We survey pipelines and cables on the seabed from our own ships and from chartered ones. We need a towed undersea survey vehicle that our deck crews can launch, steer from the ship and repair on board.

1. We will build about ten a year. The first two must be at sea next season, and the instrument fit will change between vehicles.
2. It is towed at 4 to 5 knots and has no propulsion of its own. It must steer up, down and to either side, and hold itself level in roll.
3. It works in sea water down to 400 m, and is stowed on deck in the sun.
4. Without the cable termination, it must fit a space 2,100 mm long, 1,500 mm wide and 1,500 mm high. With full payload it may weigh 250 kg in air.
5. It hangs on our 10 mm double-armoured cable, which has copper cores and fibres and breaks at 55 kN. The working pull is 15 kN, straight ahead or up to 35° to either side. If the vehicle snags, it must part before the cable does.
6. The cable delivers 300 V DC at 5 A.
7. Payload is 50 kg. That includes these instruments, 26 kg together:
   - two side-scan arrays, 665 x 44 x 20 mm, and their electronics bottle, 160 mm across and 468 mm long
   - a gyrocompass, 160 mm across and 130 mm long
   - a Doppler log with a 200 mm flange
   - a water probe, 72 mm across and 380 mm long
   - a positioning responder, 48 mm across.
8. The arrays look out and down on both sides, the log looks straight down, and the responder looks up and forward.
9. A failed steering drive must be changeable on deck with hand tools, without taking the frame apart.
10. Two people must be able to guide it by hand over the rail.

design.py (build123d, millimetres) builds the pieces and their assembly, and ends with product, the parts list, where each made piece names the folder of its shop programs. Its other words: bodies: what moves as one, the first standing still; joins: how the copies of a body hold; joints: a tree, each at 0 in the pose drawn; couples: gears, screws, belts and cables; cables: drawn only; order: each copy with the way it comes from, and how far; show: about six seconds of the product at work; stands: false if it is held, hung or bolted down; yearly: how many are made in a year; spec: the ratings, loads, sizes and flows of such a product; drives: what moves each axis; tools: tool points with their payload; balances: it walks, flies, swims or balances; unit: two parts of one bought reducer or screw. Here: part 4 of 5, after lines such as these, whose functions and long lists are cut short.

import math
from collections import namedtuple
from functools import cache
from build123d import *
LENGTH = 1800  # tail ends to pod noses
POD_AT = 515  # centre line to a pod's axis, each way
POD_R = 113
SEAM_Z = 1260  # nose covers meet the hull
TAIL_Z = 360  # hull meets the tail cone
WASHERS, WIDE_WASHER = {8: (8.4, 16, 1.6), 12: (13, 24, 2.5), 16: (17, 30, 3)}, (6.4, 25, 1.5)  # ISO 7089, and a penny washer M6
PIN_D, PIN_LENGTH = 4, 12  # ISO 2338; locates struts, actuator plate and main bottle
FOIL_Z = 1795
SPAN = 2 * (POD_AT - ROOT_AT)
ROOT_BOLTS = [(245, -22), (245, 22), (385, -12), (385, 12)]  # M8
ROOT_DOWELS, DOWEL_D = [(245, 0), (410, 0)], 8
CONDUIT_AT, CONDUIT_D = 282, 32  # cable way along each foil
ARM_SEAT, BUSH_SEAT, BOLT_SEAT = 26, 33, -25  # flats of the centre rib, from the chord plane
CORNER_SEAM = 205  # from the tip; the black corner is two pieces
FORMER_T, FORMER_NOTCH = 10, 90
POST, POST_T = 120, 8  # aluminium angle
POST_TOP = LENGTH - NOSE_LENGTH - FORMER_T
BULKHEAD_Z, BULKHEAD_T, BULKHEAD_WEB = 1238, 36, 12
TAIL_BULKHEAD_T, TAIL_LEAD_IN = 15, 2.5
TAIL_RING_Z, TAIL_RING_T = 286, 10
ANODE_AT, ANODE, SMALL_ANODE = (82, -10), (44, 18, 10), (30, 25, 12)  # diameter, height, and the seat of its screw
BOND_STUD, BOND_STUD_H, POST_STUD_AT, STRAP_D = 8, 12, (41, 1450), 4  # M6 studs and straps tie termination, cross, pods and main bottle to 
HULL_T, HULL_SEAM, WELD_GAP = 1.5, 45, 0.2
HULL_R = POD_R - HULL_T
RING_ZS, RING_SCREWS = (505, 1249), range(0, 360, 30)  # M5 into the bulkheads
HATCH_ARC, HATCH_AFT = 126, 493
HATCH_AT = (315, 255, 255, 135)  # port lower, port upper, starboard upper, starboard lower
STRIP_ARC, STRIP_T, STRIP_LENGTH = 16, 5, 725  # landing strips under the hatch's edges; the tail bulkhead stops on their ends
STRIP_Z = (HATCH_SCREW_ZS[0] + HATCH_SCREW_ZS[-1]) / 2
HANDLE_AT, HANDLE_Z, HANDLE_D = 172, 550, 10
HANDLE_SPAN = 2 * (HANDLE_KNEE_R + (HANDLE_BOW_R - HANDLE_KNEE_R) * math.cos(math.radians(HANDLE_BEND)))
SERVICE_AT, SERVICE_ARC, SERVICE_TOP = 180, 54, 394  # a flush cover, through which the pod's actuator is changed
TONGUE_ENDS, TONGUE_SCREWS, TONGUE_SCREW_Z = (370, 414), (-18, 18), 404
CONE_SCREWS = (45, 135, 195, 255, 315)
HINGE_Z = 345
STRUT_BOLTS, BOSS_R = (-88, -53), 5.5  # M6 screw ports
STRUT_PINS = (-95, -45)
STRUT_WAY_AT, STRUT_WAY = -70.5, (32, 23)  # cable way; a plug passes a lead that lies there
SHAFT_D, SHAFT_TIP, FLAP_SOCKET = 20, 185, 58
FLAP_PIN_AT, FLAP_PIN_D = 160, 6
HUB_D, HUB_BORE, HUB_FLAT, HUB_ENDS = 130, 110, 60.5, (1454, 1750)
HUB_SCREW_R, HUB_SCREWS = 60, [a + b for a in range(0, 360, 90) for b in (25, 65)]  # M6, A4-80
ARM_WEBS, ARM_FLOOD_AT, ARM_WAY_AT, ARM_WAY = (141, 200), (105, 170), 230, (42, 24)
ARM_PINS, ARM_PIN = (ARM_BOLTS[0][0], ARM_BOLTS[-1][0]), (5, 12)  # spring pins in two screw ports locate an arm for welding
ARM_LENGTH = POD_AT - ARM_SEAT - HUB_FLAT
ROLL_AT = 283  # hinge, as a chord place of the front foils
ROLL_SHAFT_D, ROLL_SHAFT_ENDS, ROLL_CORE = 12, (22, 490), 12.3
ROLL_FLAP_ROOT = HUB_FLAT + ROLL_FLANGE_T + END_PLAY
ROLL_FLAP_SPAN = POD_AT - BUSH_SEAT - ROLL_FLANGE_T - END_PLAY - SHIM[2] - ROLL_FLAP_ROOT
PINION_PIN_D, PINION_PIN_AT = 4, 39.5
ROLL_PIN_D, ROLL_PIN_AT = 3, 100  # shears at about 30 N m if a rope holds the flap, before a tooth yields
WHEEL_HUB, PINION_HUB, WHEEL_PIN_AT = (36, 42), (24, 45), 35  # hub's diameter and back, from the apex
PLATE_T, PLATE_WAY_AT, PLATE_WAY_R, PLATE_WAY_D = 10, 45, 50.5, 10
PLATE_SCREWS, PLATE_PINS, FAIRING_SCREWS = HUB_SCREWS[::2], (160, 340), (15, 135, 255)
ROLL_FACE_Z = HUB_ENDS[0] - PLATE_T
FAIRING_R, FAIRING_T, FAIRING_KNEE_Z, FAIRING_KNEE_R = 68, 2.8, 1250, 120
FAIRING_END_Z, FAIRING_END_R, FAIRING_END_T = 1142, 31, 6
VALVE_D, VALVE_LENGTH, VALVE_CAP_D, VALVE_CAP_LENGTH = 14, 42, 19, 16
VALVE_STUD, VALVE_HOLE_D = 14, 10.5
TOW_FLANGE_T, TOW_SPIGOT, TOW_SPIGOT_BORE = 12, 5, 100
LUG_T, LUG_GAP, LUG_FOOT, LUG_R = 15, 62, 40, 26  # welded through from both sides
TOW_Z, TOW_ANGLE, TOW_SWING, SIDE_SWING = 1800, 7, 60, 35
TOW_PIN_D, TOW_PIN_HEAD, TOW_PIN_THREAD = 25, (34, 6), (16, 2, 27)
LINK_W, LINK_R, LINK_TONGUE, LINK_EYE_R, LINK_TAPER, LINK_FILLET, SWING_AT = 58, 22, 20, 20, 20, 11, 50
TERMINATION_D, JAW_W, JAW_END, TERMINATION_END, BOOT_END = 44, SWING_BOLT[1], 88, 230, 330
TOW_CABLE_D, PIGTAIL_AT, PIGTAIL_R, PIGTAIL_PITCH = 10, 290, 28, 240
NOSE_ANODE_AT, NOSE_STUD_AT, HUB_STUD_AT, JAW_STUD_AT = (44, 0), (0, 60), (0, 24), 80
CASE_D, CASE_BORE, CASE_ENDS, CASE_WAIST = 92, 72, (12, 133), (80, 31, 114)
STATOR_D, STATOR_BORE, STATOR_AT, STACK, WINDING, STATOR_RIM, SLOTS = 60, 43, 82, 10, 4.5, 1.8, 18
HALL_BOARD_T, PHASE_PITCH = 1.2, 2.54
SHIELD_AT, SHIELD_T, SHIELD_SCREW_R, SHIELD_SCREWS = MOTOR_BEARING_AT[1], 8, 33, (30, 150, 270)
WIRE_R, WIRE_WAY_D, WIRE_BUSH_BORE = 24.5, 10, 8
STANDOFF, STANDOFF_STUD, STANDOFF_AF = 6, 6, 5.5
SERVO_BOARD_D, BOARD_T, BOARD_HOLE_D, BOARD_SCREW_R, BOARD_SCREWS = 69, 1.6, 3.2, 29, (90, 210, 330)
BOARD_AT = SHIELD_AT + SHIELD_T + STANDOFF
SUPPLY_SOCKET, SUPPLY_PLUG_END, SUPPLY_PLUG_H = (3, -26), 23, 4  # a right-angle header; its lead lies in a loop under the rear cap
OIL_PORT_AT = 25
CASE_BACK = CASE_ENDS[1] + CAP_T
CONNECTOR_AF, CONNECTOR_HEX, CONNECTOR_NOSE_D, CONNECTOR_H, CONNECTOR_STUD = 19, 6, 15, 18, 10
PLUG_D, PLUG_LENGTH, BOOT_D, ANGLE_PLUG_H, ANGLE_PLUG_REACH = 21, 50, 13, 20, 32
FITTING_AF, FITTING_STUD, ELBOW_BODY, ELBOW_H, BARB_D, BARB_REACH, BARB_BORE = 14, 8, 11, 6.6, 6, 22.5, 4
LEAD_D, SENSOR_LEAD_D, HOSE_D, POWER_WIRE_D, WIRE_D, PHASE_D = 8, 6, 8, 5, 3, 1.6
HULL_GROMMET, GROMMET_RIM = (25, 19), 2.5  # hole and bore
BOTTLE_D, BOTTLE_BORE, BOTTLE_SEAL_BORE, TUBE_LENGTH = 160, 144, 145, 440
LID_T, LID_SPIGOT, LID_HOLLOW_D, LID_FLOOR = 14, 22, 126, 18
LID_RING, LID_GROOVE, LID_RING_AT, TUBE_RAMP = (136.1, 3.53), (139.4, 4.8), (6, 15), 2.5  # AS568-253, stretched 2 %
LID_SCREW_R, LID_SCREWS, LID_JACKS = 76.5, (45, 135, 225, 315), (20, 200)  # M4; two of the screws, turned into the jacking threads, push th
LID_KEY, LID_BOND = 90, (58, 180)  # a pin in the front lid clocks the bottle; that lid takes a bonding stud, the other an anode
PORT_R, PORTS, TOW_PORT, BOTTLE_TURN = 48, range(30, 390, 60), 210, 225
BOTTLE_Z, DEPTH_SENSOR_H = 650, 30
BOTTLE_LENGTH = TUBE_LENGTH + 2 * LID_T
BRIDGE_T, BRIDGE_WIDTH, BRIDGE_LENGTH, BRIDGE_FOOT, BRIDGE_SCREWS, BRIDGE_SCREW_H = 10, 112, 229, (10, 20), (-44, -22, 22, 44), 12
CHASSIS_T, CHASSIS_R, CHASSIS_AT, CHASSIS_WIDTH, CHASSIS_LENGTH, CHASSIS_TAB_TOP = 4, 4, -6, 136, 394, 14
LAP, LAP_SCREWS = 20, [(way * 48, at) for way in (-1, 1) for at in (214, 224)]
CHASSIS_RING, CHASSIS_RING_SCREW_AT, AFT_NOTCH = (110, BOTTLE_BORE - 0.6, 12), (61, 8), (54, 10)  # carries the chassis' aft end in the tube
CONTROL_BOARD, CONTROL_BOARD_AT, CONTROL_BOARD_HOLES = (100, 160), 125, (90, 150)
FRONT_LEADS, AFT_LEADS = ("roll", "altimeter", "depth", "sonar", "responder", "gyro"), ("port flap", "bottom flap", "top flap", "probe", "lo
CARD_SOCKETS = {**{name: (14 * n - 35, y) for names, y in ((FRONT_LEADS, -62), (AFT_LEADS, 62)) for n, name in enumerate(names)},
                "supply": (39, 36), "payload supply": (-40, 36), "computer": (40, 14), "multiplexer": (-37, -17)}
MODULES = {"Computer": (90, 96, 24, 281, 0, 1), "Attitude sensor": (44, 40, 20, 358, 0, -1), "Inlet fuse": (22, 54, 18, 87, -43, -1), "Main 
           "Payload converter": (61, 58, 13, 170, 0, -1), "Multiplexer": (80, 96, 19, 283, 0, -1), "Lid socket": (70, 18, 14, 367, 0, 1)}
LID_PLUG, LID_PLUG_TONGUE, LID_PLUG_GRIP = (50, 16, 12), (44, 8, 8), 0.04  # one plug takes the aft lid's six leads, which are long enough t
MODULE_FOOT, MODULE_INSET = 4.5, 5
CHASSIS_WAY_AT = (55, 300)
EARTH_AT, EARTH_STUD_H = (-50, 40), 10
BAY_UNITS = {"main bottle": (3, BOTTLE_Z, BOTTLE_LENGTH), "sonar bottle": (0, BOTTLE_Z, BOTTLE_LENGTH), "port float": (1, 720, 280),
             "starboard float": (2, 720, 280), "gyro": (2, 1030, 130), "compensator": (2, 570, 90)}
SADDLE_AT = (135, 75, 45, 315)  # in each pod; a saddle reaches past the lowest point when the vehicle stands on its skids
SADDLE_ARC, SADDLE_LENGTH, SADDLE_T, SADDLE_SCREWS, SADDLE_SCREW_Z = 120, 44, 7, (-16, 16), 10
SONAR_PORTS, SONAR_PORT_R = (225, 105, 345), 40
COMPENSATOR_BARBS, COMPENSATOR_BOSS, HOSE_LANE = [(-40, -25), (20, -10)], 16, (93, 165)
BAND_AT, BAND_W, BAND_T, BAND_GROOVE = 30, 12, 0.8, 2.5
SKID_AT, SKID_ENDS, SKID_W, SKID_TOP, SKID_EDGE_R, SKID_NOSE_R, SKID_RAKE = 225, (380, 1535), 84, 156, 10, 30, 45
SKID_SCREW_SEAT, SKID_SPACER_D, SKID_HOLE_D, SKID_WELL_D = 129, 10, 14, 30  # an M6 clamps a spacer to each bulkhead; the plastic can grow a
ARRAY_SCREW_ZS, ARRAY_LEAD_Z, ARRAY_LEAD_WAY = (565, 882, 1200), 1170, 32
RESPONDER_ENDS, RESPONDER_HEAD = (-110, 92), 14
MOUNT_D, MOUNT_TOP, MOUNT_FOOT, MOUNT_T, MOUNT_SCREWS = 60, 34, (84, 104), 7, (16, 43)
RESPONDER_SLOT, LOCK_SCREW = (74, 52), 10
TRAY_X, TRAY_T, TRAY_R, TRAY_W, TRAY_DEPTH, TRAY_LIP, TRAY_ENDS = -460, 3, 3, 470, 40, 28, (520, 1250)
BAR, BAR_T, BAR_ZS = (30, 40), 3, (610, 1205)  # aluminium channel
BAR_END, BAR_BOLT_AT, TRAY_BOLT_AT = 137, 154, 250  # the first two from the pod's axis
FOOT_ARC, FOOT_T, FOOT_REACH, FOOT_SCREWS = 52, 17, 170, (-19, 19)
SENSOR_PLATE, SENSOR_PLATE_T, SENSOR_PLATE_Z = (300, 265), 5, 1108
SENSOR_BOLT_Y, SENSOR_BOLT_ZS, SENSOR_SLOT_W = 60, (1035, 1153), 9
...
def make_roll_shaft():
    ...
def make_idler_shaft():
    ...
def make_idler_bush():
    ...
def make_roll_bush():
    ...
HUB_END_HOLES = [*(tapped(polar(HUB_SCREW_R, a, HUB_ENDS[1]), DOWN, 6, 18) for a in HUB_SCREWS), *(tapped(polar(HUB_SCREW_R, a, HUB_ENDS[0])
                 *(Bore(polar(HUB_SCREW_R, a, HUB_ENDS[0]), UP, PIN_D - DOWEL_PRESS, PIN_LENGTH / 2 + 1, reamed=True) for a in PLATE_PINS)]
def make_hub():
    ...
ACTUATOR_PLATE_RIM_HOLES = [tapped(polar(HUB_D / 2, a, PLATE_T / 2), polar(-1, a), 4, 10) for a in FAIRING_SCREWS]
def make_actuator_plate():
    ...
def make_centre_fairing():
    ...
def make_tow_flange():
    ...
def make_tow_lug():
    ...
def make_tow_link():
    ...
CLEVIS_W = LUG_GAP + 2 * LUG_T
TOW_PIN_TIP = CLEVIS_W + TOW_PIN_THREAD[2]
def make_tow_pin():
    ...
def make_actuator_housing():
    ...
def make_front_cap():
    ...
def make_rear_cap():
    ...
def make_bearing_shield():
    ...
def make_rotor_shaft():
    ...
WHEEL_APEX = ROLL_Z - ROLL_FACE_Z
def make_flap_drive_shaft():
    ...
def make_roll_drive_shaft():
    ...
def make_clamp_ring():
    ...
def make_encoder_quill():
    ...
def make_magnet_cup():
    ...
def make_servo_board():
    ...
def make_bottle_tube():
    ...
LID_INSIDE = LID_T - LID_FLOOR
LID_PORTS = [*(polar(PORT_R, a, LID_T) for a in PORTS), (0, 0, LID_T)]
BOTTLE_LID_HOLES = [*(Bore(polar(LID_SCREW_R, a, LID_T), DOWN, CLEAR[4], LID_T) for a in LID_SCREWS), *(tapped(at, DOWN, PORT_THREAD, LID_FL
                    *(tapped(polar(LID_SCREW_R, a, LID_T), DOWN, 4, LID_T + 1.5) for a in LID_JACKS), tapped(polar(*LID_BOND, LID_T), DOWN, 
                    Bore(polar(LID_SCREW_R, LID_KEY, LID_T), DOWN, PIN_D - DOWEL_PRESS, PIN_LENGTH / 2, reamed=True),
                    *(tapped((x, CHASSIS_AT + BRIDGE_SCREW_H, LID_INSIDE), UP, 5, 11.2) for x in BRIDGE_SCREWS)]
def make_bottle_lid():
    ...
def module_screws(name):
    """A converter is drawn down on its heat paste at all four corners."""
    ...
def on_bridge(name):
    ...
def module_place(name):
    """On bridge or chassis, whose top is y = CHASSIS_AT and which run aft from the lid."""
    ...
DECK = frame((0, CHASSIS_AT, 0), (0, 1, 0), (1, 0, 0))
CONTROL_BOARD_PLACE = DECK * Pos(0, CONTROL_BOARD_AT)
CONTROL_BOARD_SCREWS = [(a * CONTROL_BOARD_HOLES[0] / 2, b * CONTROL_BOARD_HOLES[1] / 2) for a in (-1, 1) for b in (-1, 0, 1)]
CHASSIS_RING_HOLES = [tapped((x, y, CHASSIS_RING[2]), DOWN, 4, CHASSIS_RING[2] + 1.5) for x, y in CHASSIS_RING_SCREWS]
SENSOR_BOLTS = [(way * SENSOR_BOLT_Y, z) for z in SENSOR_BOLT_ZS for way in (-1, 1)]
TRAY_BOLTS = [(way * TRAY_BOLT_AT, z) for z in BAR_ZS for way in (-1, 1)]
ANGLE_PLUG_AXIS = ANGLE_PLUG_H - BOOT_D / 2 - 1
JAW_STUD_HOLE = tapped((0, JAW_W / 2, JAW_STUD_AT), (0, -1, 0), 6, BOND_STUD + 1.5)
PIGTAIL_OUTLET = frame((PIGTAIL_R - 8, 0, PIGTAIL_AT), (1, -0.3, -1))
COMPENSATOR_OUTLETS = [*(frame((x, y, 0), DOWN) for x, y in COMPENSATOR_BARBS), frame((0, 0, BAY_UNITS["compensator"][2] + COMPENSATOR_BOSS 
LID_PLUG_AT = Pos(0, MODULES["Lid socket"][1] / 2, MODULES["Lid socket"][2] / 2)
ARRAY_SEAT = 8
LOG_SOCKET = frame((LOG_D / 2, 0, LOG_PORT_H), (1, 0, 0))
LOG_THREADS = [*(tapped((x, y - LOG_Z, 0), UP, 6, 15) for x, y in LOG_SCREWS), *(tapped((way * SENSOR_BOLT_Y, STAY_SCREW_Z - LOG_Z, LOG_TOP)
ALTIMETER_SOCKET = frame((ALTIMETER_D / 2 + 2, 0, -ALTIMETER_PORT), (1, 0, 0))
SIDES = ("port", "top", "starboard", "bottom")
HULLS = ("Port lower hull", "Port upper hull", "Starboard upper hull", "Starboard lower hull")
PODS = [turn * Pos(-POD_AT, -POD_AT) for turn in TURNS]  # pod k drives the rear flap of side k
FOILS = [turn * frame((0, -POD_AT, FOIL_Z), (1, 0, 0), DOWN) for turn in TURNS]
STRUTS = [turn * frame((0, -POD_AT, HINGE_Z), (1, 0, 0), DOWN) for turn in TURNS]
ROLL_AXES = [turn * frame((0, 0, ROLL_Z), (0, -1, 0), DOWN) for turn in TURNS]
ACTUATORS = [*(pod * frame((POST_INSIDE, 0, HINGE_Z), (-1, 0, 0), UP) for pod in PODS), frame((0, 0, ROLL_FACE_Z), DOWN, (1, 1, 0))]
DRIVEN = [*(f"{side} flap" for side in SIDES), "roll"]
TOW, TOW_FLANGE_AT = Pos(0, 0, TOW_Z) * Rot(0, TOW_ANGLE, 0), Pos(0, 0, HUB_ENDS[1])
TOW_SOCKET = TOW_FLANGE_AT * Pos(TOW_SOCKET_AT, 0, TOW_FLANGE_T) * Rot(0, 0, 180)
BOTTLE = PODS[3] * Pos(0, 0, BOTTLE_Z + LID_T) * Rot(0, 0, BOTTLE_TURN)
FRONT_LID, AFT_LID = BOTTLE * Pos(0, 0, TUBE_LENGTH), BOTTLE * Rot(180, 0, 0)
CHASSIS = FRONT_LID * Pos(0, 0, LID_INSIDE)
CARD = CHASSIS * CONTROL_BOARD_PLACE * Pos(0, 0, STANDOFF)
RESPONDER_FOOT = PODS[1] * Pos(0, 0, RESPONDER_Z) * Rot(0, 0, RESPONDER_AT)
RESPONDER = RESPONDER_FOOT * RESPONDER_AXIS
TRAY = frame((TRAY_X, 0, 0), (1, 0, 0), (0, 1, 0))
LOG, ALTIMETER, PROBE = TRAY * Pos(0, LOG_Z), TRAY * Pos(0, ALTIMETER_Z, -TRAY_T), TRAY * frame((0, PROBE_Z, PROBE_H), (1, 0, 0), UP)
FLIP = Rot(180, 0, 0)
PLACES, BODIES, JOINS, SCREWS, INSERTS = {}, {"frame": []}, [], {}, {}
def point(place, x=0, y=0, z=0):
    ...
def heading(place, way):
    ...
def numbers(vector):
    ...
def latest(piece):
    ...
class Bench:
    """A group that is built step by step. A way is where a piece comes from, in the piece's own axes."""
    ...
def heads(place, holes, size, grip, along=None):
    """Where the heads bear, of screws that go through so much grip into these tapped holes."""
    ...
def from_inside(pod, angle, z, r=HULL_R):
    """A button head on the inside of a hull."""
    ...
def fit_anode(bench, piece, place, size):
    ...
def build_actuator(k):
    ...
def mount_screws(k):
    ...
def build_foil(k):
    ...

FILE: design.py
def build_centre(vehicle, drive, drive_shaft):
    """The cross, with its roll flaps and their drive, and the tow fitting."""
    hub = vehicle.fit("Hub", Pos())
    vehicle.fit("Spring pin 5x12", [axis * Pos(x - ROLL_AT, 0, HUB_FLAT) for axis in ROLL_AXES for x in ARM_PINS], UP, ARM_PIN[1], press=hub)
    vehicle.fit("Pin", [Pos(polar(HUB_SCREW_R, a, HUB_ENDS[0] - PIN_LENGTH / 2)) for a in PLATE_PINS], DOWN, PIN_LENGTH, press=hub)
    vehicle.fit("Cross arm", [axis * Pos(-ROLL_AT, 0, HUB_FLAT) for axis in ROLL_AXES], weld=hub)
    vehicle.fit("Roll bush", [axis * Pos(0, 0, HUB_FLAT) * FLIP for axis in ROLL_AXES], DOWN, ARM_LENGTH + 10, press=hub)
    for side, axis in zip(SIDES, ROLL_AXES):
        flap = Bench(f"{side} roll flap", f"{side} roll flap")
        shaft = flap.fit("Roll shaft", axis)
        blade = flap.fit("Roll flap", axis * Pos(0, 0, ROLL_FLAP_ROOT), UP, ROLL_SHAFT_ENDS[1] - ROLL_FLAP_ROOT + 1)
        flap.fit("Spring pin 3x24", axis * frame((0, 0, ROLL_PIN_AT), (0, 1, 0)), press=[shaft, blade])
        flap.fit("Shim", axis * Pos(0, 0, ROLL_FLAP_ROOT + ROLL_FLAP_SPAN))
        pinion = vehicle.fit("Bevel pinion", axis, (1, 0, 0), 80, flap.body)
        vehicle.take(flap, heading(axis, UP), ROLL_SHAFT_ENDS[1])
        vehicle.fit("Spring pin 4x24", axis * frame((0, 0, PINION_PIN_AT), (1, 0, 0)), UP, 70, flap.body, press=[shaft, pinion])
    drive.fit("Actuator plate", Pos(0, 0, ROLL_FACE_Z), UP, 50)
    drive.screws("Cap screw", 5, 20, mount_screws(4))
    apex = ACTUATORS[4] * Pos(0, 0, -WHEEL_APEX)
    wheel = drive.fit("Bevel wheel", apex, DOWN, 25, "roll")
    drive.fit("Spring pin 6x30", apex * frame((0, 0, WHEEL_PIN_AT), (0, 1, 0)), UP, 36, "roll", press=[drive_shaft, wheel])
    vehicle.take(drive, DOWN, 45)
    vehicle.screws("Cap screw", 6, 25, heads(Pos(), HUB_END_HOLES, 6, PLATE_T, UP))

    fairing = Bench("centre fairing")
    fairing.fit("Centre fairing", Pos())
    tip = Pos(0, 0, FAIRING_END_Z) * FLIP
    valve = fairing.fit("Fill valve", tip, UP, VALVE_STUD + BARB_REACH + 2)
    fairing.fit("Thin nut", Pos(0, 0, FAIRING_END_Z + FAIRING_END_T), UP, HUB_ENDS[0] - FAIRING_END_Z)
    fairing.fit("Valve cap", tip * Pos(0, 0, VALVE_LENGTH - VALVE_CAP_LENGTH / 2), press=valve)
    vehicle.take(fairing, DOWN, 185)
    vehicle.screws("Button screw", 4, 12, heads(Pos(0, 0, ROLL_FACE_Z), ACTUATOR_PLATE_RIM_HOLES, 4, FAIRING_R - HUB_D / 2))

    clevis = Bench("tow clevis")
    flange = clevis.fit("Tow flange", TOW_FLANGE_AT)
    clevis.fit("Tow lug", [frame((0, y, TOW_Z), (0, -1, 0), (1, 0, 0)) for y in (-LUG_GAP / 2, CLEVIS_W / 2)], (0, 1, 0), weld=flange)
    clevis.fit("Tow socket", TOW_SOCKET, UP, 80)
    clevis.fit("Bonding stud", [TOW_FLANGE_AT * Pos(*NOSE_STUD_AT, TOW_FLANGE_T), TOW_FLANGE_AT * Pos(*HUB_STUD_AT) * FLIP])
    fit_anode(clevis, "Small anode", TOW_FLANGE_AT * Pos(*NOSE_ANODE_AT, TOW_FLANGE_T), SMALL_ANODE)
    vehicle.take(clevis, UP, 20)
    vehicle.screws("Cap screw", 6, 25, heads(Pos(), HUB_END_HOLES, 6, TOW_FLANGE_T, DOWN))


def saddle_places(k):
    return [(unit, PODS[k] * frame((0, 0, z), (0, 0, way), polar(1, SADDLE_AT[k]))) for unit, pod, z, way in SADDLES if pod == k]


def build_front_cell(vehicle):
    for k in range(4):
        vehicle.take(build_foil(k), heading(FOILS[k], (0, -1, 0)), 25)
        vehicle.screws("Cap screw", 6, 65, heads(ROLL_AXES[k] * Pos(-ROLL_AT, 0, HUB_FLAT), ARM_HOLES, 6, ARM_SEAT - BOLT_SEAT))
    for k, pod in enumerate(PODS):
        nose = pod * Pos(0, 0, LENGTH) * Rot(0, 0, 45)
        fairing = vehicle.fit("Corner fairing", nose, DOWN, COVER_LENGTH - CORNER_SEAM)
        corner = Bench(f"corner post {k + 1}")
        bulkhead = corner.fit("Front bulkhead", pod * Pos(0, 0, BULKHEAD_Z))
        post = corner.fit("Corner post", pod, weld=bulkhead)
        corner.fit("Nose former", pod * Pos(0, 0, POST_TOP), weld=post)
        if k == 3:
            corner.fit("Bonding stud", pod * frame(*leg(1, *POST_STUD_AT, POST_INSIDE)))
        vehicle.take(corner, DOWN, POST_TOP + FORMER_T - SEAM_Z + 5)
        for n in (0, 1):
            inside = pod * root_plane(n, POST_INSIDE, FOIL_Z).location
            vehicle.fit("Dowel", [inside * Pos(x, y) for x, y in ROOT_DOWELS], DOWN, 25, press=post)
            vehicle.screws("Cap screw", 8, 25, [inside * Pos(x, y) * FLIP for x, y in ROOT_BOLTS])
        vehicle.screws("Countersunk screw", 4, 12, [nose * frame(h.at, -Vector(h.along)) for h in sunk_holes([0])])
        vehicle.fit("Corner nose", nose, UP, CORNER_SEAM, glue=fairing)
        shell = Bench(HULLS[k].lower())
        skin = shell.fit(HULLS[k], pod)
        edges = [pod * Rot(0, 0, HATCH_AT[k] + way * HATCH_ARC / 2) * Pos(0, 0, STRIP_Z) for way in (-1, 1)]
        shell.fit("Landing strip", [edges[0], edges[1] * FLIP], (-1, 0, 0), 20, glue=skin)
        for unit, place in sorted(saddle_places(k), key=lambda saddle: saddle[1].position.Z):
            saddle = Bench(f"saddle at {place.position.Z:.0f} in pod {k + 1}")
            keyed = unit == "main bottle" and place.position.Z > point(FRONT_LID).Z
            saddle.inserts(5, 8, place, SADDLE_HOLES, saddle.fit("Key saddle" if keyed else "Saddle", place))
            shell.take(saddle, UP, 0)
            shell.reach_in(heading(place, (-10, 0, 0)), (0, 0, SEAM_Z + SADDLE_LENGTH - place.position.Z))
            shell.screws("Button screw", 5, 8, heads(place, SADDLE_HOLES, 5, HULL_T))
        shell.fit("Hull grommet", [pod * radial(POD_R, a, z) for a, z, d in hull_holes(k) if d == HULL_GROMMET[0]], UP, 8)
        vehicle.take(shell, DOWN, 30)
        vehicle.screws("Button screw", 5, 12, [pod * radial(POD_R, a, RING_ZS[1]) for a in hull_screws(k)])


def fasten_strut(cell, k, n):
    """To pod k's post, on its first or second leg."""
    inside = PODS[k] * root_plane(n, POST_INSIDE, HINGE_Z).location
    cell.fit("Pin", [inside * Pos(x, 0, POST_T - PIN_LENGTH / 2) for x in STRUT_PINS], DOWN, PIN_LENGTH + POST_T, press=f"Tail post-{k + 1}")
    cell.screws("Cap screw", 6, 25, [inside * Pos(x, 0) * FLIP for x in STRUT_BOLTS])


def build_rear_cell(actuators):
    cell = Bench("rear cell")
    for k, pod in enumerate(PODS):
        tail = Bench(f"tail post {k + 1}")
        post = tail.fit("Tail post", pod)
        tail.fit("Tail bulkhead", pod * Pos(0, 0, TAIL_POST_ENDS[1]), weld=post)
        tail.fit("Tail ring", pod * Pos(0, 0, TAIL_RING_Z), DOWN, weld=post)
        fit_anode(tail, "Anode", pod * Pos(*ANODE_AT, TAIL_RING_Z) * FLIP, ANODE)
        strut = Bench(f"{SIDES[k]} strut")
        beam = strut.fit("Strut", STRUTS[k])
        strut.fit("Root stub", [PODS[(k + n) % 4] * root_plane(n, 0, HINGE_Z).location for n in (0, 1)], DOWN, 60, glue=beam)
        cell.take(tail, heading(pod, (0, -1, 0)), 60)
        if k:
            fasten_strut(cell, k, 1)
        cell.take(strut, heading(pod, (1, 0, 0)) if k < 3 else heading(pod, (0, -1, 0)), 60 if k < 3 else 150)
        fasten_strut(cell, k, 0)
    fasten_strut(cell, 0, 1)
    for k in range(4):
        cell.fit("Idler bush", PODS[k] * root_plane(1, POST_INSIDE, HINGE_Z).location, DOWN, 20, press=f"Tail post-{k + 1}")
    for k in range(4):
        flap = cell.fit("Rear flap", STRUTS[k], (1, 0, 0), 180, DRIVEN[k])
        shaft = cell.fit("Idler shaft", PODS[(k + 1) % 4] * root_plane(1, 0, HINGE_Z).location, DOWN, SHAFT_TIP - POST_INSIDE + 5, DRIVEN[k])
        cell.fit("Spring pin 6x30", STRUTS[k] * frame((0, 0, POD_AT - FLAP_PIN_AT), (0, -1, 0)), UP, 35, DRIVEN[k], press=[flap, shaft])
    for k, (actuator, shaft) in enumerate(actuators):
        cell.take(actuator, heading(ACTUATORS[k], UP), SHAFT_TIP - POST_INSIDE + 5)
        cell.screws("Cap screw", 5, 20, mount_screws(k))
        cell.fit("Spring pin 6x30", STRUTS[k] * frame((0, 0, FLAP_PIN_AT - POD_AT), (0, -1, 0)), UP, 35, DRIVEN[k], press=[f"Rear flap-{k + 1}", shaft])
    return cell


def fit_modules(bench, bridged):
    for module in (name for name in MODULES if on_bridge(name) == bridged):
        place = CHASSIS * module_place(module)
        bench.fit(module, place)
        bench.screws("Cap screw", 3, 10 if bridged else 8, [place * Pos(x, y, MODULE_FOOT) for x, y in module_screws(module)])


def build_chassis(lid):
    bridge = Bench("heat bridge")
    bridge.fit("Heat bridge", CHASSIS * DECK)
    bridge.fit("Earth stud", CHASSIS * DECK * Pos(*EARTH_AT, -BRIDGE_T) * FLIP)
    fit_modules(bridge, True)
    lid.take(bridge, heading(CHASSIS, DOWN), LID_SPIGOT)
    lid.screws("Cap screw", 5, 20, heads(FRONT_LID, BOTTLE_LID_HOLES, 5, BRIDGE_FOOT[0]))
    chassis = lid.fit("Chassis", CHASSIS, (0, 1, 0))
    lid.screws("Button screw", 4, 12, [CHASSIS * DECK * Pos(x, y) for x, y in LAP_SCREWS])
    ring = CHASSIS * Pos(0, 0, -CHASSIS_LENGTH - CHASSIS_RING[2])
    lid.fit("Chassis ring", ring, DOWN)
    lid.screws("Button screw", 4, 12, heads(ring, CHASSIS_RING_HOLES, 4, CHASSIS_T))
    lid.fit("Standoff", [CHASSIS * CONTROL_BOARD_PLACE * Pos(x, y) for x, y in CONTROL_BOARD_SCREWS])
    lid.fit("Control board", CARD)
    lid.fit("Wire bush", [CHASSIS * DECK * Pos(way * CHASSIS_WAY_AT[0], CHASSIS_WAY_AT[1], -(CHASSIS_T + SHIELD_T) / 2) for way in (-1, 1)], glue=chassis)
    lid.screws("Cap screw", 3, 5, [CARD * Pos(x, y, BOARD_T) for x, y in CONTROL_BOARD_SCREWS])
    fit_modules(lid, False)


def build_main_bottle():
    bottle, connectors = Bench("main bottle"), []
    tube = bottle.fit("Bottle tube", BOTTLE)
    for name, at, middle in (("front lid", FRONT_LID, "Depth sensor"), ("aft lid", AFT_LID, "Vent plug")):
        lid = Bench(name)
        disc = lid.fit("Bottle lid", at)
        for z in LID_RING_AT:
            lid.fit("Lid O-ring", at * Pos(0, 0, -z), DOWN, LID_SPIGOT)
        for angle, port in zip(PORTS, LID_PORTS):
            connector, plug = ("Tow connector", "Tow plug") if at is FRONT_LID and angle == TOW_PORT else ("Bulkhead connector", "Cable plug")
            connectors.append((at * Pos(port), lid.fit(connector, at * Pos(port)), plug))
        lid.fit(middle, at * Pos(LID_PORTS[-1]))
        if at is FRONT_LID:
            lid.fit("Pin", at * Pos(polar(LID_SCREW_R, LID_KEY, LID_T - PIN_LENGTH / 2)), press=disc)
            lid.fit("Bonding stud", at * Pos(polar(*LID_BOND, LID_T)))
            build_chassis(lid)
        else:
            fit_anode(lid, "Small anode", at * Pos(polar(*LID_BOND, LID_T)), SMALL_ANODE)
            bottle.fit("Lid plug", CHASSIS * module_place("Lid socket") * LID_PLUG_AT, (0, 1, 0), 75, press=latest("Lid socket"))
        bottle.take(lid, heading(at, UP), CHASSIS_LENGTH + 25 if at is FRONT_LID else LID_SPIGOT + 2)
        bottle.screws("Cap screw", 4, 30, [at * Pos(polar(LID_SCREW_R, a, LID_T)) for a in LID_SCREWS])
    return bottle, tube, connectors


def plug_in(bench, socket, piece, plug="Cable plug"):
    bench.fit(plug, socket * Pos(0, 0, CONNECTOR_HEX), UP, CONNECTOR_H - CONNECTOR_HEX + 2, press=piece)


def unit_place(unit):
    k, aft, _ = BAY_UNITS[unit]
    return PODS[k] * Pos(0, 0, aft)


SONAR_SOCKETS = [unit_place("sonar bottle") * Pos(polar(SONAR_PORT_R, a, BOTTLE_LENGTH)) for a in SONAR_PORTS]
GYRO_SOCKET = unit_place("gyro") * Pos(0, 0, BAY_UNITS["gyro"][2])
RESPONDER_SOCKET = RESPONDER * frame((0, 0, RESPONDER_ENDS[0]), DOWN)
PROBE_SOCKET = PROBE * Pos(0, 0, PROBE_ENDS[1])


def fill_bays(vehicle):
    for k in (1, 2):
        vehicle.fit("Handle", PODS[k] * radial(POD_R, HANDLE_AT, HANDLE_Z))
        feet = [HANDLE_Z + way * HANDLE_SPAN / 2 for way in (-1, 1)]
        by_the_hatch = heading(PODS[k], polar(-60, HANDLE_AT)), (0, 0, 120), heading(PODS[k], polar(2 * POD_R, HATCH_AT[k]))
        vehicle.fit("Handle pad", [PODS[k] * Pos(0, 0, z) * Rot(0, 0, HANDLE_AT) for z in feet])
        vehicle.reach_in(*by_the_hatch)
        vehicle.screws("Button screw", 5, 16, [from_inside(PODS[k], HANDLE_AT, z, HULL_R - STRIP_T) for z in feet])
        vehicle.reach_in(*by_the_hatch)
    for k, inboard in INBOARD.items():
        vehicle.fit("Bar foot", [PODS[k] * frame((0, 0, z), UP if k == 3 else DOWN, polar(1, inboard)) for z in BAR_ZS], (1, 0, 0))
        vehicle.screws("Button screw", 5, 12, [from_inside(PODS[k], inboard + a, z) for a in FOOT_SCREWS for z in BAR_ZS])
    # a band is laid in its saddle's groove before the unit goes in, with its ends out of the hatch; it is drawn closed
    bands = [(unit, vehicle.copy("Band clamp", saddle * Pos(0, 0, BAND_AT))) for k in range(4) for unit, saddle in saddle_places(k)]
    vehicle.steps += [{"put": [band], "in_place": "threaded"} for _, band in bands]
    bottle, tube, connectors = build_main_bottle()
    vehicle.take(bottle, heading(PODS[3], polar(1, HATCH_AT[3])), 2 * POD_R)
    held = {"main bottle": tube}
    for unit, piece in (("sonar bottle", "Sonar bottle"), ("port float", "Float"), ("starboard float", "Float"), ("gyro", "Gyro"), ("compensator", "Compensator")):
        held[unit] = vehicle.fit(piece, unit_place(unit), polar(1, HATCH_AT[BAY_UNITS[unit][0]]), 2 * POD_R)
    JOINS.extend([band, held[unit], "clamp"] for unit, band in bands)
    for connector in connectors:
        plug_in(vehicle, *connector)
    for socket in SONAR_SOCKETS:
        plug_in(vehicle, socket, held["sonar bottle"])
    plug_in(vehicle, GYRO_SOCKET, held["gyro"])


def build_tray(vehicle):
    vehicle.fit("Cross bar", [TRAY * Pos(0, z, -POD_AT - TRAY_X) for z in BAR_ZS], UP, 40)
    vehicle.screws("Cap screw", 8, 25, [TRAY * Pos(way * (POD_AT - BAR_BOLT_AT), z, -TRAY_DEPTH) for way in (-1, 1) for z in BAR_ZS])
    tray = Bench("payload tray")
    tray.fit("Tray", TRAY)
    log = tray.fit("Doppler log", LOG, UP, LOG_HEAD + 5)
    tray.screws("Cap screw", 6, 16, heads(LOG, LOG_THREADS, 6, TRAY_T, UP))
    tray.fit("Sensor plate", TRAY)
    tray.fit("Log stay", [TRAY * Pos(way * SENSOR_BOLT_Y, SENSOR_BOLT_ZS[0], SENSOR_PLATE_T) * Rot(0, 0, -90) for way in (-1, 1)])
    tray.screws("Cap screw", 6, 12, heads(LOG, LOG_THREADS, 6, STAY_T, DOWN))
    altimeter = tray.fit("Altimeter", ALTIMETER, DOWN)
    washers = [TRAY * Pos(x, z, SENSOR_PLATE_T + STAY_T * (z == SENSOR_BOLT_ZS[0])) for x, z in SENSOR_BOLTS]
    tray.fit("Washer M8", washers)
    tray.screws("Cap screw", 8, 20, [washer * Pos(0, 0, WASHERS[8][2]) for washer in washers])
    clips = tray.fit("Pipe clip", [TRAY * Pos(x, PROBE_Z) for x in PROBE_CLIPS])
    tray.screws("Cap screw", 6, 16, [TRAY * Pos(x, PROBE_Z, -TRAY_T) * FLIP for x in PROBE_CLIPS])
    probe = tray.fit("Probe", PROBE, DOWN, PROBE_ENDS[1] - PROBE_CLIPS[0] + 30, clamp=clips)
    for socket, unit in ((LOG * LOG_SOCKET, log), (ALTIMETER * ALTIMETER_SOCKET, altimeter), (PROBE_SOCKET, probe)):
        plug_in(tray, socket, unit)
    vehicle.take(tray, heading(TRAY, UP), 80)
    vehicle.screws("Cap screw", 6, 16, [TRAY * Pos(x, z, TRAY_T - TRAY_DEPTH) for x, z in TRAY_BOLTS])
    vehicle.fit("Lock nut M6", [TRAY * Pos(x, z, -TRAY_DEPTH - BAR_T) * FLIP for x, z in TRAY_BOLTS], UP, BAR[0])


def close_pods(vehicle):
    for k, pod in enumerate(PODS):
        nose = pod * Pos(0, 0, LENGTH) * Rot(0, 0, 45)
        for piece, side in (("Left nose cover", 1), ("Right nose cover", -1)):
            vehicle.fit(piece, nose, polar(1, side * 135), 60)
            vehicle.screws("Countersunk screw", 4, 12, [nose * frame(h.at, -Vector(h.along)) for h in cover_holes(side)])
        at = pod * Rot(0, 0, HATCH_AT[k])
        hatch = Bench(f"hatch {k + 1}")
        hatch.fit("Responder hatch" if k == 1 else "Hatch", at)
        if k == 1:
            mount = Bench("responder mount")
            printed = mount.fit("Responder mount", RESPONDER_FOOT)
            mount.inserts(4, 6, RESPONDER_FOOT, RESPONDER_MOUNT_HOLES, printed)
            mount.inserts(5, 8, RESPONDER_FOOT, RESPONDER_MOUNT_HOLES, printed)
            hatch.take(mount, heading(RESPONDER_FOOT, (1, 0, 0)), 25)
            hatch.screws("Button screw", 4, 8, [at * radial(HULL_R - 0.07, a, z) * FLIP for a, z, _ in RESPONDER_HATCH_HOLES])
            body, _ = hatch.fit_unit([("Responder", "frame"), ("Responder transducer", "frame")], RESPONDER, UP, MOUNT_TOP + CONNECTOR_H - RESPONDER_ENDS[0] + 5)
            hatch.screws("Set screw", 5, LOCK_SCREW, RESPONDER_FOOT * LOCK_AT)
            plug_in(hatch, RESPONDER_SOCKET, body)
            vehicle.take(hatch, heading(at, (1, 0, 0)), 140)
        else:
            vehicle.step(hatch.steps[0]["put"], heading(at, (1, 0, 0)), 30)
        vehicle.screws("Button screw", 5, 12, [at * radial(POD_R, a, z) for a, z, _ in HATCH_HOLES if z in RING_ZS])
        vehicle.screws("Button screw", 5, 8, [at * radial(POD_R, a, z) for a, z, _ in HATCH_HOLES if z not in RING_ZS])
        service, cover = pod * Rot(0, 0, SERVICE_AT), Bench(f"actuator cover {k + 1}")
        panel = cover.fit("Actuator cover", service)
        cover.fit("Cover tongue", service, (-1, 0, 0), glue=panel)
        vehicle.take(cover, DOWN, 0)
        vehicle.reach_in((0, 0, TAIL_Z - TONGUE_ENDS[1] - 2), heading(service, (40, 0, 0)))
        vehicle.screws("Button screw", 5, 8, [service * radial(POD_R, a, TONGUE_SCREW_Z) for a in TONGUE_SCREWS])
        if k in INBOARD:
            skid = pod * Rot(0, 0, SKID_AT)
            vehicle.fit("Skid", skid, (1, 0, 0))
            vehicle.fit("Spacer", [pod * radial(POD_R, SKID_AT, z) for z in RING_ZS], UP, 45)
            vehicle.fit("Wide washer", [pod * radial(SKID_SCREW_SEAT, SKID_AT, z) for z in RING_ZS], UP, 30)
            vehicle.screws("Cap screw", 6, 30, [pod * radial(SKID_SCREW_SEAT + WIDE_WASHER[2], SKID_AT, z) for z in RING_ZS])
            vehicle.fit("Sonar array", skid, (1, 0, 0))
            vehicle.screws("Cap screw", 6, 20, heads(skid, ARRAY_HOLES, 6, ARRAY_SEAT))
        cone = Bench(f"tail cone {k + 1}")
        cone.fit("Tail cone", pod)
        cone.fit("Tail float", pod, UP, TAIL_Z)
        vehicle.take(cone, DOWN, TAIL_Z - TAIL_RING_Z + ANODE[1] + 5)
        vehicle.screws("Button screw", 5, 12, [pod * radial(POD_R, a, CONE_SCREW_Z) for a in CONE_SCREWS])


def pin_on_termination(vehicle):
    link, at = Bench("termination", "tow link"), TOW * frame((0, -LINK_W / 2, 0), (0, 1, 0), UP)
    eye = link.fit("Tow link", at)
    link.fit("Tow bush", [at * FLIP, at * Pos(0, 0, LINK_W)], press=eye)
    link.fit("Swing bush", TOW * frame((-LINK_TONGUE / 2, 0, SWING_AT), (1, 0, 0)), press=eye)
    link.fit_unit([("Termination", "tow swing"), ("Bend restrictor", "tow swing")], TOW, UP, 55)
    head, nut = (TOW * frame((way * JAW_W / 2, 0, SWING_AT), (way, 0, 0)) for way in (-1, 1))
    link.fit("Swing bolt", head, UP, 60, "tow swing")
    link.fit("Washer M12", nut, UP, 20, "tow swing")
    link.fit("Lock nut M12", nut * Pos(0, 0, WASHERS[12][2]), UP, 20, "tow swing")
    link.fit("Bonding stud", heads(TOW, [JAW_STUD_HOLE], 6, 0), body="tow swing")
    vehicle.take(link, UP, 55)
    pin = frame((0, -CLEVIS_W / 2, TOW_Z), (0, 1, 0), (1, 0, 0))
    vehicle.fit("Tow pin", pin, DOWN, TOW_PIN_TIP + 2)
    vehicle.reach_in((0, -TOW_PIN_TIP - 20, 0), (0, 0, BOOT_END + 50))
    vehicle.fit("Washer M16", pin * Pos(0, 0, CLEVIS_W), UP, TOW_PIN_THREAD[2] + 2)  # seats on the pin's shoulder
    vehicle.fit("Lock nut M16", pin * Pos(0, 0, CLEVIS_W + WASHERS[16][2]), UP, TOW_PIN_THREAD[2] + 2)
    plug_in(vehicle, TOW_SOCKET, latest("Tow socket"), "Pigtail plug")


def build_vehicle():
    vehicle = Bench("vehicle")
    actuators = [build_actuator(k) for k in range(5)]
    build_centre(vehicle, *actuators[4])
    build_front_cell(vehicle)
    vehicle.take(build_rear_cell(actuators[:4]), DOWN, RING_ZS[0] + TAIL_BULKHEAD_T - TAIL_Z)
    for k, pod in enumerate(PODS):
        vehicle.screws("Button screw", 5, 12, [pod * radial(POD_R, a, RING_ZS[0]) for a in hull_screws(k)])
    fill_bays(vehicle)
    build_tray(vehicle)
    close_pods(vehicle)
    pin_on_termination(vehicle)
    return vehicle.steps


ORDER = build_vehicle()


# ---------------------------------------------------------------- harness and oil hoses


def cable(d, finish, *corners, bodies=("frame", "frame"), first=1):
    """Runs straight from corner to corner, and round each at 3.2 diameters. Its first points ride on the first body."""
    through = [(corners[0], corners[1] - corners[0])]
    for a, b, c in zip(corners, corners[1:], corners[2:]):
        u, v = (b - a).normalized(), (c - b).normalized()
        back = 3.2 * d * tan(u.get_angle(v) / 2)
        through += [(b - u * back, u), (b + v * back, v)] if back > 0.01 else []
    through.append((corners[-1], corners[-1] - corners[-2]))
    return {"d": d, "finish": finish, "through": [[bodies[n >= first], numbers(p), numbers(way.normalized())] for n, (p, way) in enumerate(through)]}


def run(place, *corners):
    return [point(place, *corner) for corner in corners]


def off_plug(socket, lead):
    """Where a lead leaves its plug, and its first corner."""
    return run(socket, (0, 0, CONNECTOR_HEX + PLUG_LENGTH), (0, 0, CONNECTOR_HEX + PLUG_LENGTH + lead))


def off_lid(lid, angle, lead):
    """The angle counts about the pod's axis."""
    return off_plug(lid * Pos(polar(PORT_R, (angle - BOTTLE_TURN) * (1 if lid is FRONT_LID else -1), LID_T)), lead)


WAY_Z, CONDUIT_Z, ARM_WAY_Z = HINGE_Z - STRUT_WAY_AT, FOIL_Z - CONDUIT_AT, FOIL_Z - ARM_WAY_AT
PLUG_DEPTH, ELBOW_DEPTH = CASE_BACK + CONNECTOR_HEX + ANGLE_PLUG_AXIS, CASE_BACK + ELBOW_H
LANE = LEAD_D / 2 + 0.3  # two lines side by side in a strut


def to_actuator(k):
    return run(ACTUATORS[k], (-STRUT_WAY_AT, 0, PLUG_DEPTH), (ANGLE_PLUG_REACH, 0, PLUG_DEPTH))


def to_elbow(k, way):
    return run(ACTUATORS[k], (-STRUT_WAY_AT, way * OIL_PORT_AT, ELBOW_DEPTH), (BARB_REACH, way * OIL_PORT_AT, ELBOW_DEPTH))


def tail(k, x, y):
    return point(PODS[k], x, y, WAY_Z)


def actuator_leads():
    roll = [*off_lid(FRONT_LID, 135, 150), *run(PODS[3], (-6, 6, CONDUIT_Z - 100), (-6, 6, CONDUIT_Z - 6)),
            *run(Pos(), (-6, POD_AT + 6, CONDUIT_Z - 6), (-5, POD_AT + 6, ARM_WAY_Z - 3), (-5, -15, ARM_WAY_Z - 3), (-5, -15, ARM_WAY_Z + 70)),
            *run(ACTUATORS[4], (PLATE_WAY_R, 0, ROLL_FACE_Z - ARM_WAY_Z - 70), (PLATE_WAY_R, 0, 30), (58, 0, 80), (58, 0, PLUG_DEPTH), (ANGLE_PLUG_REACH, 0, PLUG_DEPTH))]
    return [cable(LEAD_D, "black rubber", *corners) for corners in (
        [*off_lid(AFT_LID, 255, 40), point(PODS[3], 0, -LANE, WAY_Z + 50), tail(3, 0, -LANE), tail(0, -LANE, 0), *to_actuator(0)],
        [*off_lid(AFT_LID, 135, 40), point(PODS[3], -25, LANE, WAY_Z + 50), tail(3, -25, LANE), tail(0, LANE, LANE), tail(1, LANE, 0), *to_actuator(1)],
        [*off_lid(AFT_LID, 75, 40), point(PODS[3], LANE, 25, WAY_Z + 50), tail(3, LANE, 25), tail(2, -30, LANE), *to_actuator(2)],
        [*off_lid(AFT_LID, 195, 115), point(PODS[3], POST_INSIDE - PLUG_DEPTH, 0, WAY_Z), to_actuator(3)[1]], roll)]

def oil_hoses():
    barbs = [run(unit_place("compensator") * outlet, (0, 0, BARB_REACH), (0, 0, BARB_REACH + 20)) for outlet in COMPENSATOR_OUTLETS]
    up_pod = run(PODS[2], polar(*HOSE_LANE, point(unit_place("compensator") * COMPENSATOR_OUTLETS[2]).Z), polar(*HOSE_LANE, BULKHEAD_Z + 70), (-30, -6, CONDUIT_Z - 80), (-30, -6, CONDUIT_Z + 6))
    to_hub = run(Pos(), (12, POD_AT + 6, CONDUIT_Z + 6), (5, POD_AT - 4, ARM_WAY_Z - 3), (5, 15, ARM_WAY_Z - 3))
    return [cable(HOSE_D, "clear", *corners) for corners in (
        [*barbs[0], point(PODS[2], POST_INSIDE - ELBOW_DEPTH, -OIL_PORT_AT, WAY_Z), to_elbow(2, -1)[1]],
        [*barbs[1], point(PODS[2], 20, -LANE, WAY_Z + 50), tail(2, 20, -LANE), tail(3, -LANE, 35), *to_elbow(3, 1)],
        [*to_elbow(2, 1)[::-1], tail(2, 0, OIL_PORT_AT), tail(1, 30, 0), tail(1, -20, -OIL_PORT_AT), *to_elbow(1, -1)],
        [*to_elbow(1, 1)[::-1], tail(1, -LANE, OIL_PORT_AT), tail(0, 30, -LANE), tail(0, -20, -OIL_PORT_AT), *to_elbow(0, -1)],
        [barbs[2][0], *up_pod, *to_hub, *run(ACTUATORS[4], (-PLATE_WAY_R, 0, ROLL_FACE_Z - ARM_WAY_Z + 3), (-PLATE_WAY_R, 0, 30), (-54, 8, 70), (-54, OIL_PORT_AT, 110),
                                             (-54, OIL_PORT_AT, ELBOW_DEPTH), (-BARB_REACH, OIL_PORT_AT, ELBOW_DEPTH))],
        [*run(Pos(0, 0, FAIRING_END_Z + VALVE_STUD), (0, 0, BARB_REACH), (0, 0, BARB_REACH + 21)),
         *run(ACTUATORS[4], (50, -OIL_PORT_AT, ELBOW_DEPTH + 42), (50, -OIL_PORT_AT, ELBOW_DEPTH), (BARB_REACH, -OIL_PORT_AT, ELBOW_DEPTH))])]


def tow_leads():
    wound = [*run(TOW * PIGTAIL_OUTLET, (0, 0, 0), (0, 0, 21)), *run(TOW, *(polar(PIGTAIL_R + 3, -a, PIGTAIL_AT - PIGTAIL_PITCH * a / 360) for a in range(75, 300, 45)))]
    height = CONNECTOR_HEX + ANGLE_PLUG_AXIS
    pigtail = [*wound, *run(TOW_SOCKET, (-15, -62, 110), (25, -50, 85), (ANGLE_PLUG_REACH + 30, 0, 70), (ANGLE_PLUG_REACH + 30, 0, height), (ANGLE_PLUG_REACH, 0, height))]
    feed = [*run(TOW_SOCKET, (0, 0, -TOW_FLANGE_T), (0, 0, -45)), *run(Pos(), (0, 15, ARM_WAY_Z + 80), (0, 15, ARM_WAY_Z + 6), (0, POD_AT - 5, ARM_WAY_Z + 6), (-30, POD_AT - 6, CONDUIT_Z - 6)),
            *run(PODS[3], (6, 30, CONDUIT_Z - 6), (6, 30, CONDUIT_Z - 100)), *off_lid(FRONT_LID, TOW_PORT + BOTTLE_TURN, 150)[::-1]]
    return [cable(TOW_CABLE_D, "dark grey steel", *run(TOW, (0, 0, BOOT_END), (0, 0, BOOT_END + 120)), bodies=("tow swing", "tow swing")),
            cable(LEAD_D, "black rubber", *pigtail, bodies=("tow swing", "frame"), first=2 * len(wound) - 3), cable(LEAD_D, "black rubber", *feed)]


def bonding_straps():
    lug, height, (across, z) = 6 / 2 + 1, BOND_STUD_H - 3, POST_STUD_AT
    jaw = [*run(TOW, (lug, JAW_W / 2 + height, JAW_STUD_AT), (45, JAW_W / 2 + height, JAW_STUD_AT)), *run(TOW_FLANGE_AT * Pos(*NOSE_STUD_AT, TOW_FLANGE_T), (45, 10, 85), (45, 0, height), (lug, 0, height))]
    cross = [*run(Pos(), (*HUB_STUD_AT, HUB_ENDS[1] - BOND_STUD_H), (*HUB_STUD_AT, ARM_WAY_Z + 15), (0, POD_AT, ARM_WAY_Z + 15), (-60, POD_AT, CONDUIT_Z + 12)),
             *run(PODS[3], (0, 45, CONDUIT_Z + 12), (across, POST_INSIDE - height, z + 45), (across, POST_INSIDE - height, z + lug))]
    bottle = [*run(PODS[3], (across, POST_INSIDE - height, z - lug), (across, POST_INSIDE - height, z - 60)), *run(FRONT_LID * Pos(polar(*LID_BOND, LID_T)), (0, 0, 200), (0, 0, BOND_STUD_H))]
    return [cable(STRAP_D, "black rubber", *jaw, bodies=("tow swing", "frame"), first=3), *(cable(STRAP_D, "green and yellow plastic", *corners) for corners in (cross, bottle))]


def sensor_leads():
    loop, (probe_z, log_z, altimeter_z) = BULKHEAD_Z - 15, TRAY_LEAD_ZS
    arrays = [run(PODS[k], polar(ARRAY_FLOOR, SKID_AT, ARRAY_LEAD_Z), polar(88, SKID_AT, ARRAY_LEAD_Z)) for k in (0, 3)]
    gland_x, gland_z = POD_AT - POD_R - 30, -POD_AT - TRAY_X
    return [cable(SENSOR_LEAD_D, "black rubber", *corners) for corners in (
        [*off_plug(GYRO_SOCKET, 100), *run(PODS[2], (0, 6, CONDUIT_Z - 80), (0, 6, CONDUIT_Z + 6)), *run(PODS[3], (6, -10, CONDUIT_Z + 6), (6, -10, CONDUIT_Z - 100)), *off_lid(FRONT_LID, 195, 150)[::-1]],
        [*off_plug(RESPONDER_SOCKET, 48), *run(PODS[1], (0, 46, BULKHEAD_Z + 70), (0, 0, CONDUIT_Z - 80), (0, 0, CONDUIT_Z)), *run(PODS[2], (0, 40, CONDUIT_Z), (40, 6, CONDUIT_Z - 6)),
         *run(FOILS[2], (CONDUIT_AT + 6, 6, -SPAN / 4), (CONDUIT_AT + 11, 0, -60), (CONDUIT_AT + 11, 0, 60), (CONDUIT_AT - 6, -6, SPAN / 4)),
         *run(PODS[3], (-6, -25, CONDUIT_Z + 6), (-6, -25, CONDUIT_Z - 100)), *off_lid(FRONT_LID, 255, 150)[::-1]],
        [*off_lid(FRONT_LID, 315, 150), *run(PODS[3], (35, -6, CONDUIT_Z - 100), (35, -6, CONDUIT_Z - 6)), *run(PODS[0], (-6, 0, CONDUIT_Z - 6), (-6, 0, CONDUIT_Z - 100)), *off_plug(SONAR_SOCKETS[2], 150)[::-1]],
        [*arrays[0], point(PODS[0], *polar(88, SKID_AT, loop)), *off_plug(SONAR_SOCKETS[0], loop - point(SONAR_SOCKETS[0]).Z - CONNECTOR_HEX - PLUG_LENGTH)[::-1]],
        [*arrays[1], *run(PODS[3], polar(88, SKID_AT, CONDUIT_Z - 100), (-40, -6, CONDUIT_Z - 30), (-40, -6, CONDUIT_Z + 8), (40, 6, CONDUIT_Z + 6)),
         *run(PODS[0], (6, 30, CONDUIT_Z + 6), (6, 30, CONDUIT_Z - 100)), *off_plug(SONAR_SOCKETS[1], 150)[::-1]],
        [*off_plug(ALTIMETER * ALTIMETER_SOCKET, 100), point(TRAY, gland_x - 40, altimeter_z, gland_z), *run(PODS[3], (86, 0, altimeter_z), (86, 0, loop)),
         *off_lid(FRONT_LID, 15, loop - point(FRONT_LID).Z - LID_T - CONNECTOR_HEX - PLUG_LENGTH)[::-1]],
        [*off_plug(LOG * LOG_SOCKET, 195), *run(TRAY, (336, log_z + 4, 0), (gland_x - 22, log_z, gland_z)), point(PODS[3], 75, 0, log_z),
         *off_lid(AFT_LID, 15, BOTTLE_Z - CONNECTOR_HEX - PLUG_LENGTH - log_z)[::-1]],
        [*off_plug(PROBE_SOCKET, 45), *run(TRAY, (316, probe_z - 10, 10), (gland_x - 45, probe_z, gland_z)), point(PODS[3], 75, 0, probe_z),
         *off_lid(AFT_LID, 315, BOTTLE_Z - CONNECTOR_HEX - PLUG_LENGTH - probe_z)[::-1]])]


def actuator_wires(at):
    windings, board, (x, y) = STATOR_AT + STACK + WINDING, BOARD_AT + BOARD_T, SUPPLY_SOCKET
    low, high = board + SUPPLY_PLUG_H, board + SUPPLY_PLUG_H + 1.8
    loop = run(at, (x, y + SUPPLY_PLUG_END, low), (x, 22, low), (-24, 22, high), (-24, -20, high), (0, 0, high), (0, 0, CASE_ENDS[1]))
    return [*(cable(PHASE_D, colour, *run(at, (-WIRE_R, n * PHASE_PITCH, windings), (-WIRE_R, n * PHASE_PITCH, BOARD_AT))) for n, colour in zip((-1, 0, 1), ("red plastic", "black plastic", "white plastic"))),
            cable(WIRE_D, "grey plastic", *run(at, (WIRE_R, 0, windings + HALL_BOARD_T), (WIRE_R, 0, BOARD_AT))), cable(WIRE_D, "red plastic", *loop)]


def bottle_wires():
    """In the chassis' axes: y is the height over the bottle's axis, and -z runs aft."""
    top, floor, stud = CHASSIS_AT + STANDOFF + BOARD_T, -TUBE_LENGTH - 2 * LID_INSIDE, LID_FLOOR - CONNECTOR_STUD
    edge, (way_x, way_at), lane = BRIDGE_WIDTH / 2 + 7, CHASSIS_WAY_AT, WIRE_D / 2 + 0.1

    def socket(name, height):
        x, y = CARD_SOCKETS[name]
        return [(x, height, -CONTROL_BOARD_AT - y), (x, top, -CONTROL_BOARD_AT - y)]

    def level(name):
        return point(module_place(name), z=MODULES[name][2] / 2).Y

    def end_of(name, x, way, lead):
        length, at = MODULES[name][1], MODULES[name][3]
        return [(x, level(name), -at + way * (length / 2 + lead)), (x, level(name), -at + way * length / 2)]

    def side_of(name, x, at):
        return [(x, level(name), -at), (math.copysign(MODULES[name][0] / 2, x), level(name), -at)]

    def from_port(angle, lead):
        return [polar(PORT_R, angle, stud), polar(PORT_R, angle, -lead)]

    wires = [[*from_port(angle, 25), *socket(name, PORT_R * sin(angle))] for name, angle in (("responder", 30), ("sonar", 90), ("altimeter", 150))]
    wires += [[*from_port(angle, 22), (x, -24, -22), (x, 26, -22), *socket(name, 26)] for name, angle, x in (("roll", 270, -edge), ("gyro", 330, edge))]
    wires.append([(0, 0, stud), (0, 0, -22), *socket("depth", 24)])
    for name in AFT_LEADS:
        x = 0.6 * CARD_SOCKETS[name][0]
        into = end_of("Lid socket", x, 1, 13)
        wires.append([*socket(name, 28)[::-1], (x, 28, into[0][2] + 15), *into])
    plug = end_of("Lid socket", 0, -1, LID_PLUG[1])[0]
    for angle, swing in zip(PORTS, (26, 26, -26, 26, 26, -26)):
        x, y, _ = polar(PORT_R, angle + swing)
        pin = (0.75 * x, plug[1] + math.copysign(WIRE_D, y))
        wires.append([polar(PORT_R, angle, floor - stud), polar(PORT_R, angle, floor + 77), (x, y, floor + 77), (x, y, floor + 10), (*pin, floor + 10), (*pin, plug[2])])
    fuse_width, _, _, fuse_at, fuse_x, _ = MODULES["Inlet fuse"]
    main_at, payload_at, attitude_at = (MODULES[name][3] for name in ("Main converter", "Payload converter", "Attitude sensor"))
    wires += [[*end_of("Payload converter", 0, -1, 5)[::-1], end_of("Multiplexer", 0, 1, 5)[1]],
              [*from_port(90, 8), (-10, 50, -60), (-way_x, 34, 40 - way_at), (-way_x, 34, -way_at - lane), *side_of("Multiplexer", -way_x, way_at + lane)],
              [*socket("multiplexer", 24)[::-1], (-way_x, 24, -payload_at - 30), (-way_x, 24, lane - way_at), *side_of("Multiplexer", -way_x, way_at - lane)],
              [*side_of("Computer", way_x, way_at - lane)[::-1], *side_of("Multiplexer", way_x, way_at - lane)],
              [*side_of("Computer", way_x, way_at + lane)[::-1], (way_x, level("Attitude sensor"), -way_at - lane), *side_of("Attitude sensor", way_x, attitude_at - 14)],
              [*side_of("Computer", way_x + 2, way_at - 40)[::-1], (way_x, 36, 65 - way_at), *socket("computer", 36)]]
    feeds = [[polar(PORT_R, TOW_PORT, stud), end_of("Inlet fuse", fuse_x, 1, 5)[1]],
             [(fuse_x + fuse_width / 2, level("Main converter"), -fuse_at), side_of("Main converter", -1, fuse_at)[1]],
             [end_of("Inlet fuse", fuse_x, -1, 5)[1], *side_of("Payload converter", fuse_x, payload_at - 24)],
             [*side_of("Payload converter", -edge, payload_at + 24)[::-1], (-edge, 18, -payload_at - 24), *socket("payload supply", 18)]]
    rail = [*side_of("Main converter", edge, main_at + 30)[::-1], (edge, 26, -main_at - 30), *socket("supply", 26)]
    fibre = [*from_port(TOW_PORT, 28), (-22, -42, -55), (-22, -42, -payload_at - 35), *end_of("Multiplexer", -22, 1, 12)]
    stud_top = CHASSIS_AT - BRIDGE_T - EARTH_STUD_H
    earth = [*from_port(TOW_PORT, 5), (EARTH_AT[0], stud_top - 11, -25), (EARTH_AT[0], stud_top - 11, -EARTH_AT[1]), (EARTH_AT[0], stud_top, -EARTH_AT[1])]
    return [*(cable(WIRE_D, colour, *run(CHASSIS, *corners)) for colour, group in (("grey plastic", wires), ("red plastic", feeds)) for corners in group),
            cable(POWER_WIRE_D, "red plastic", *run(CHASSIS, *rail)), cable(PHASE_D, "orange plastic", *run(CHASSIS, *fibre)), cable(PHASE_D, "green and yellow plastic", *run(CHASSIS, *earth))]


def copies(piece, part):
    return [place * part for place in PLACES[piece]]


if __name__ == "__main__":
    assembly = Compound(children=[
        *copies("Outer skin", make_outer_skin()),  # Outer skin
        *copies("Inner skin", make_inner_skin()),  # Inner skin
        *copies("Spar", make_spar()),  # Spar
        *copies("Root rib", make_root_rib()),  # Root rib
        *copies("Light rib", make_light_rib()),  # Light rib
        *copies("Nose tube", make_nose_tube()),  # Nose tube
        *copies("Centre rib", make_centre_rib()),  # Centre rib
        *copies("Corner post", make_corner_post()),  # Corner post
        *copies("Tail post", make_tail_post()),  # Tail post
        *copies("Front bulkhead", make_front_bulkhead()),  # Front bulkhead
        *copies("Tail bulkhead", make_tail_bulkhead()),  # Tail bulkhead
        *copies("Tail ring", make_tail_ring()),  # Tail ring
        *copies("Left nose cover", make_left_nose_cover()),  # Left nose cover
        *copies("Right nose cover", make_right_nose_cover()),  # Right nose cover
        *copies("Corner nose", make_corner_nose()),  # Corner nose
        *copies("Corner fairing", make_corner_fairing()),  # Corner fairing
        *copies("Nose former", make_nose_former()),  # Nose former
        *copies("Port lower hull", make_port_lower_hull()),  # Port lower hull
        *copies("Port upper hull", make_port_upper_hull()),  # Port upper hull
        *copies("Starboard upper hull", make_starboard_upper_hull()),  # Starboard upper hull
        *copies("Starboard lower hull", make_starboard_lower_hull()),  # Starboard lower hull
        *copies("Hatch", make_hatch()),  # Hatch
        *copies("Responder hatch", make_responder_hatch()),  # Responder hatch
        *copies("Landing strip", make_landing_strip()),  # Landing strip
        *copies("Actuator cover", make_actuator_cover()),  # Actuator cover
        *copies("Cover tongue", make_cover_tongue()),  # Cover tongue
        *copies("Handle pad", make_handle_pad()),  # Handle pad
        *copies("Handle", make_handle()),  # Handle
        *copies("Tail cone", make_tail_cone()),  # Tail cone
        *copies("Saddle", make_saddle()),  # Saddle
        *copies("Key saddle", make_key_saddle()),  # Key saddle
        *copies("Skid", make_skid()),  # Skid
        *copies("Responder mount", make_responder_mount()),  # Responder mount
        *copies("Strut", make_strut()),  # Strut
        *copies("Rear flap", make_rear_flap()),  # Rear flap
        *copies("Root stub", make_root_stub()),  # Root stub
        *copies("Cross arm", make_cross_arm()),  # Cross arm
        *copies("Roll flap", make_roll_flap()),  # Roll flap
        *copies("Roll shaft", make_roll_shaft()),  # Roll shaft
        *copies("Idler shaft", make_idler_shaft()),  # Idler shaft
        *copies("Idler bush", make_idler_bush()),  # Idler bush
        *copies("Roll bush", make_roll_bush()),  # Roll bush
        *copies("Hub", make_hub()),  # Hub
        *copies("Actuator plate", make_actuator_plate()),  # Actuator plate
        *copies("Centre fairing", make_centre_fairing()),  # Centre fairing
        *copies("Tow flange", make_tow_flange()),  # Tow flange
        *copies("Tow lug", make_tow_lug()),  # Tow lug
        *copies("Tow link", make_tow_link()),  # Tow link
        *copies("Tow pin", make_tow_pin()),  # Tow pin
        *copies("Actuator housing", make_actuator_housing()),  # Actuator housing
        *copies("Front cap", make_front_cap()),  # Front cap
        *copies("Rear cap", make_rear_cap()),  # Rear cap
        *copies("Bearing shield", make_bearing_shield()),  # Bearing shield
        *copies("Rotor shaft", make_rotor_shaft()),  # Rotor shaft
        *copies("Flap drive shaft", make_flap_drive_shaft()),  # Flap drive shaft
        *copies("Roll drive shaft", make_roll_drive_shaft()),  # Roll drive shaft
        *copies("Clamp ring", make_clamp_ring()),  # Clamp ring
        *copies("Encoder quill", make_encoder_quill()),  # Encoder quill
        *copies("Magnet cup", make_magnet_cup()),  # Magnet cup
        *copies("Servo board", make_servo_board()),  # Servo board
        *copies("Bottle tube", make_bottle_tube()),  # Bottle tube
        *copies("Bottle lid", make_bottle_lid()),  # Bottle lid
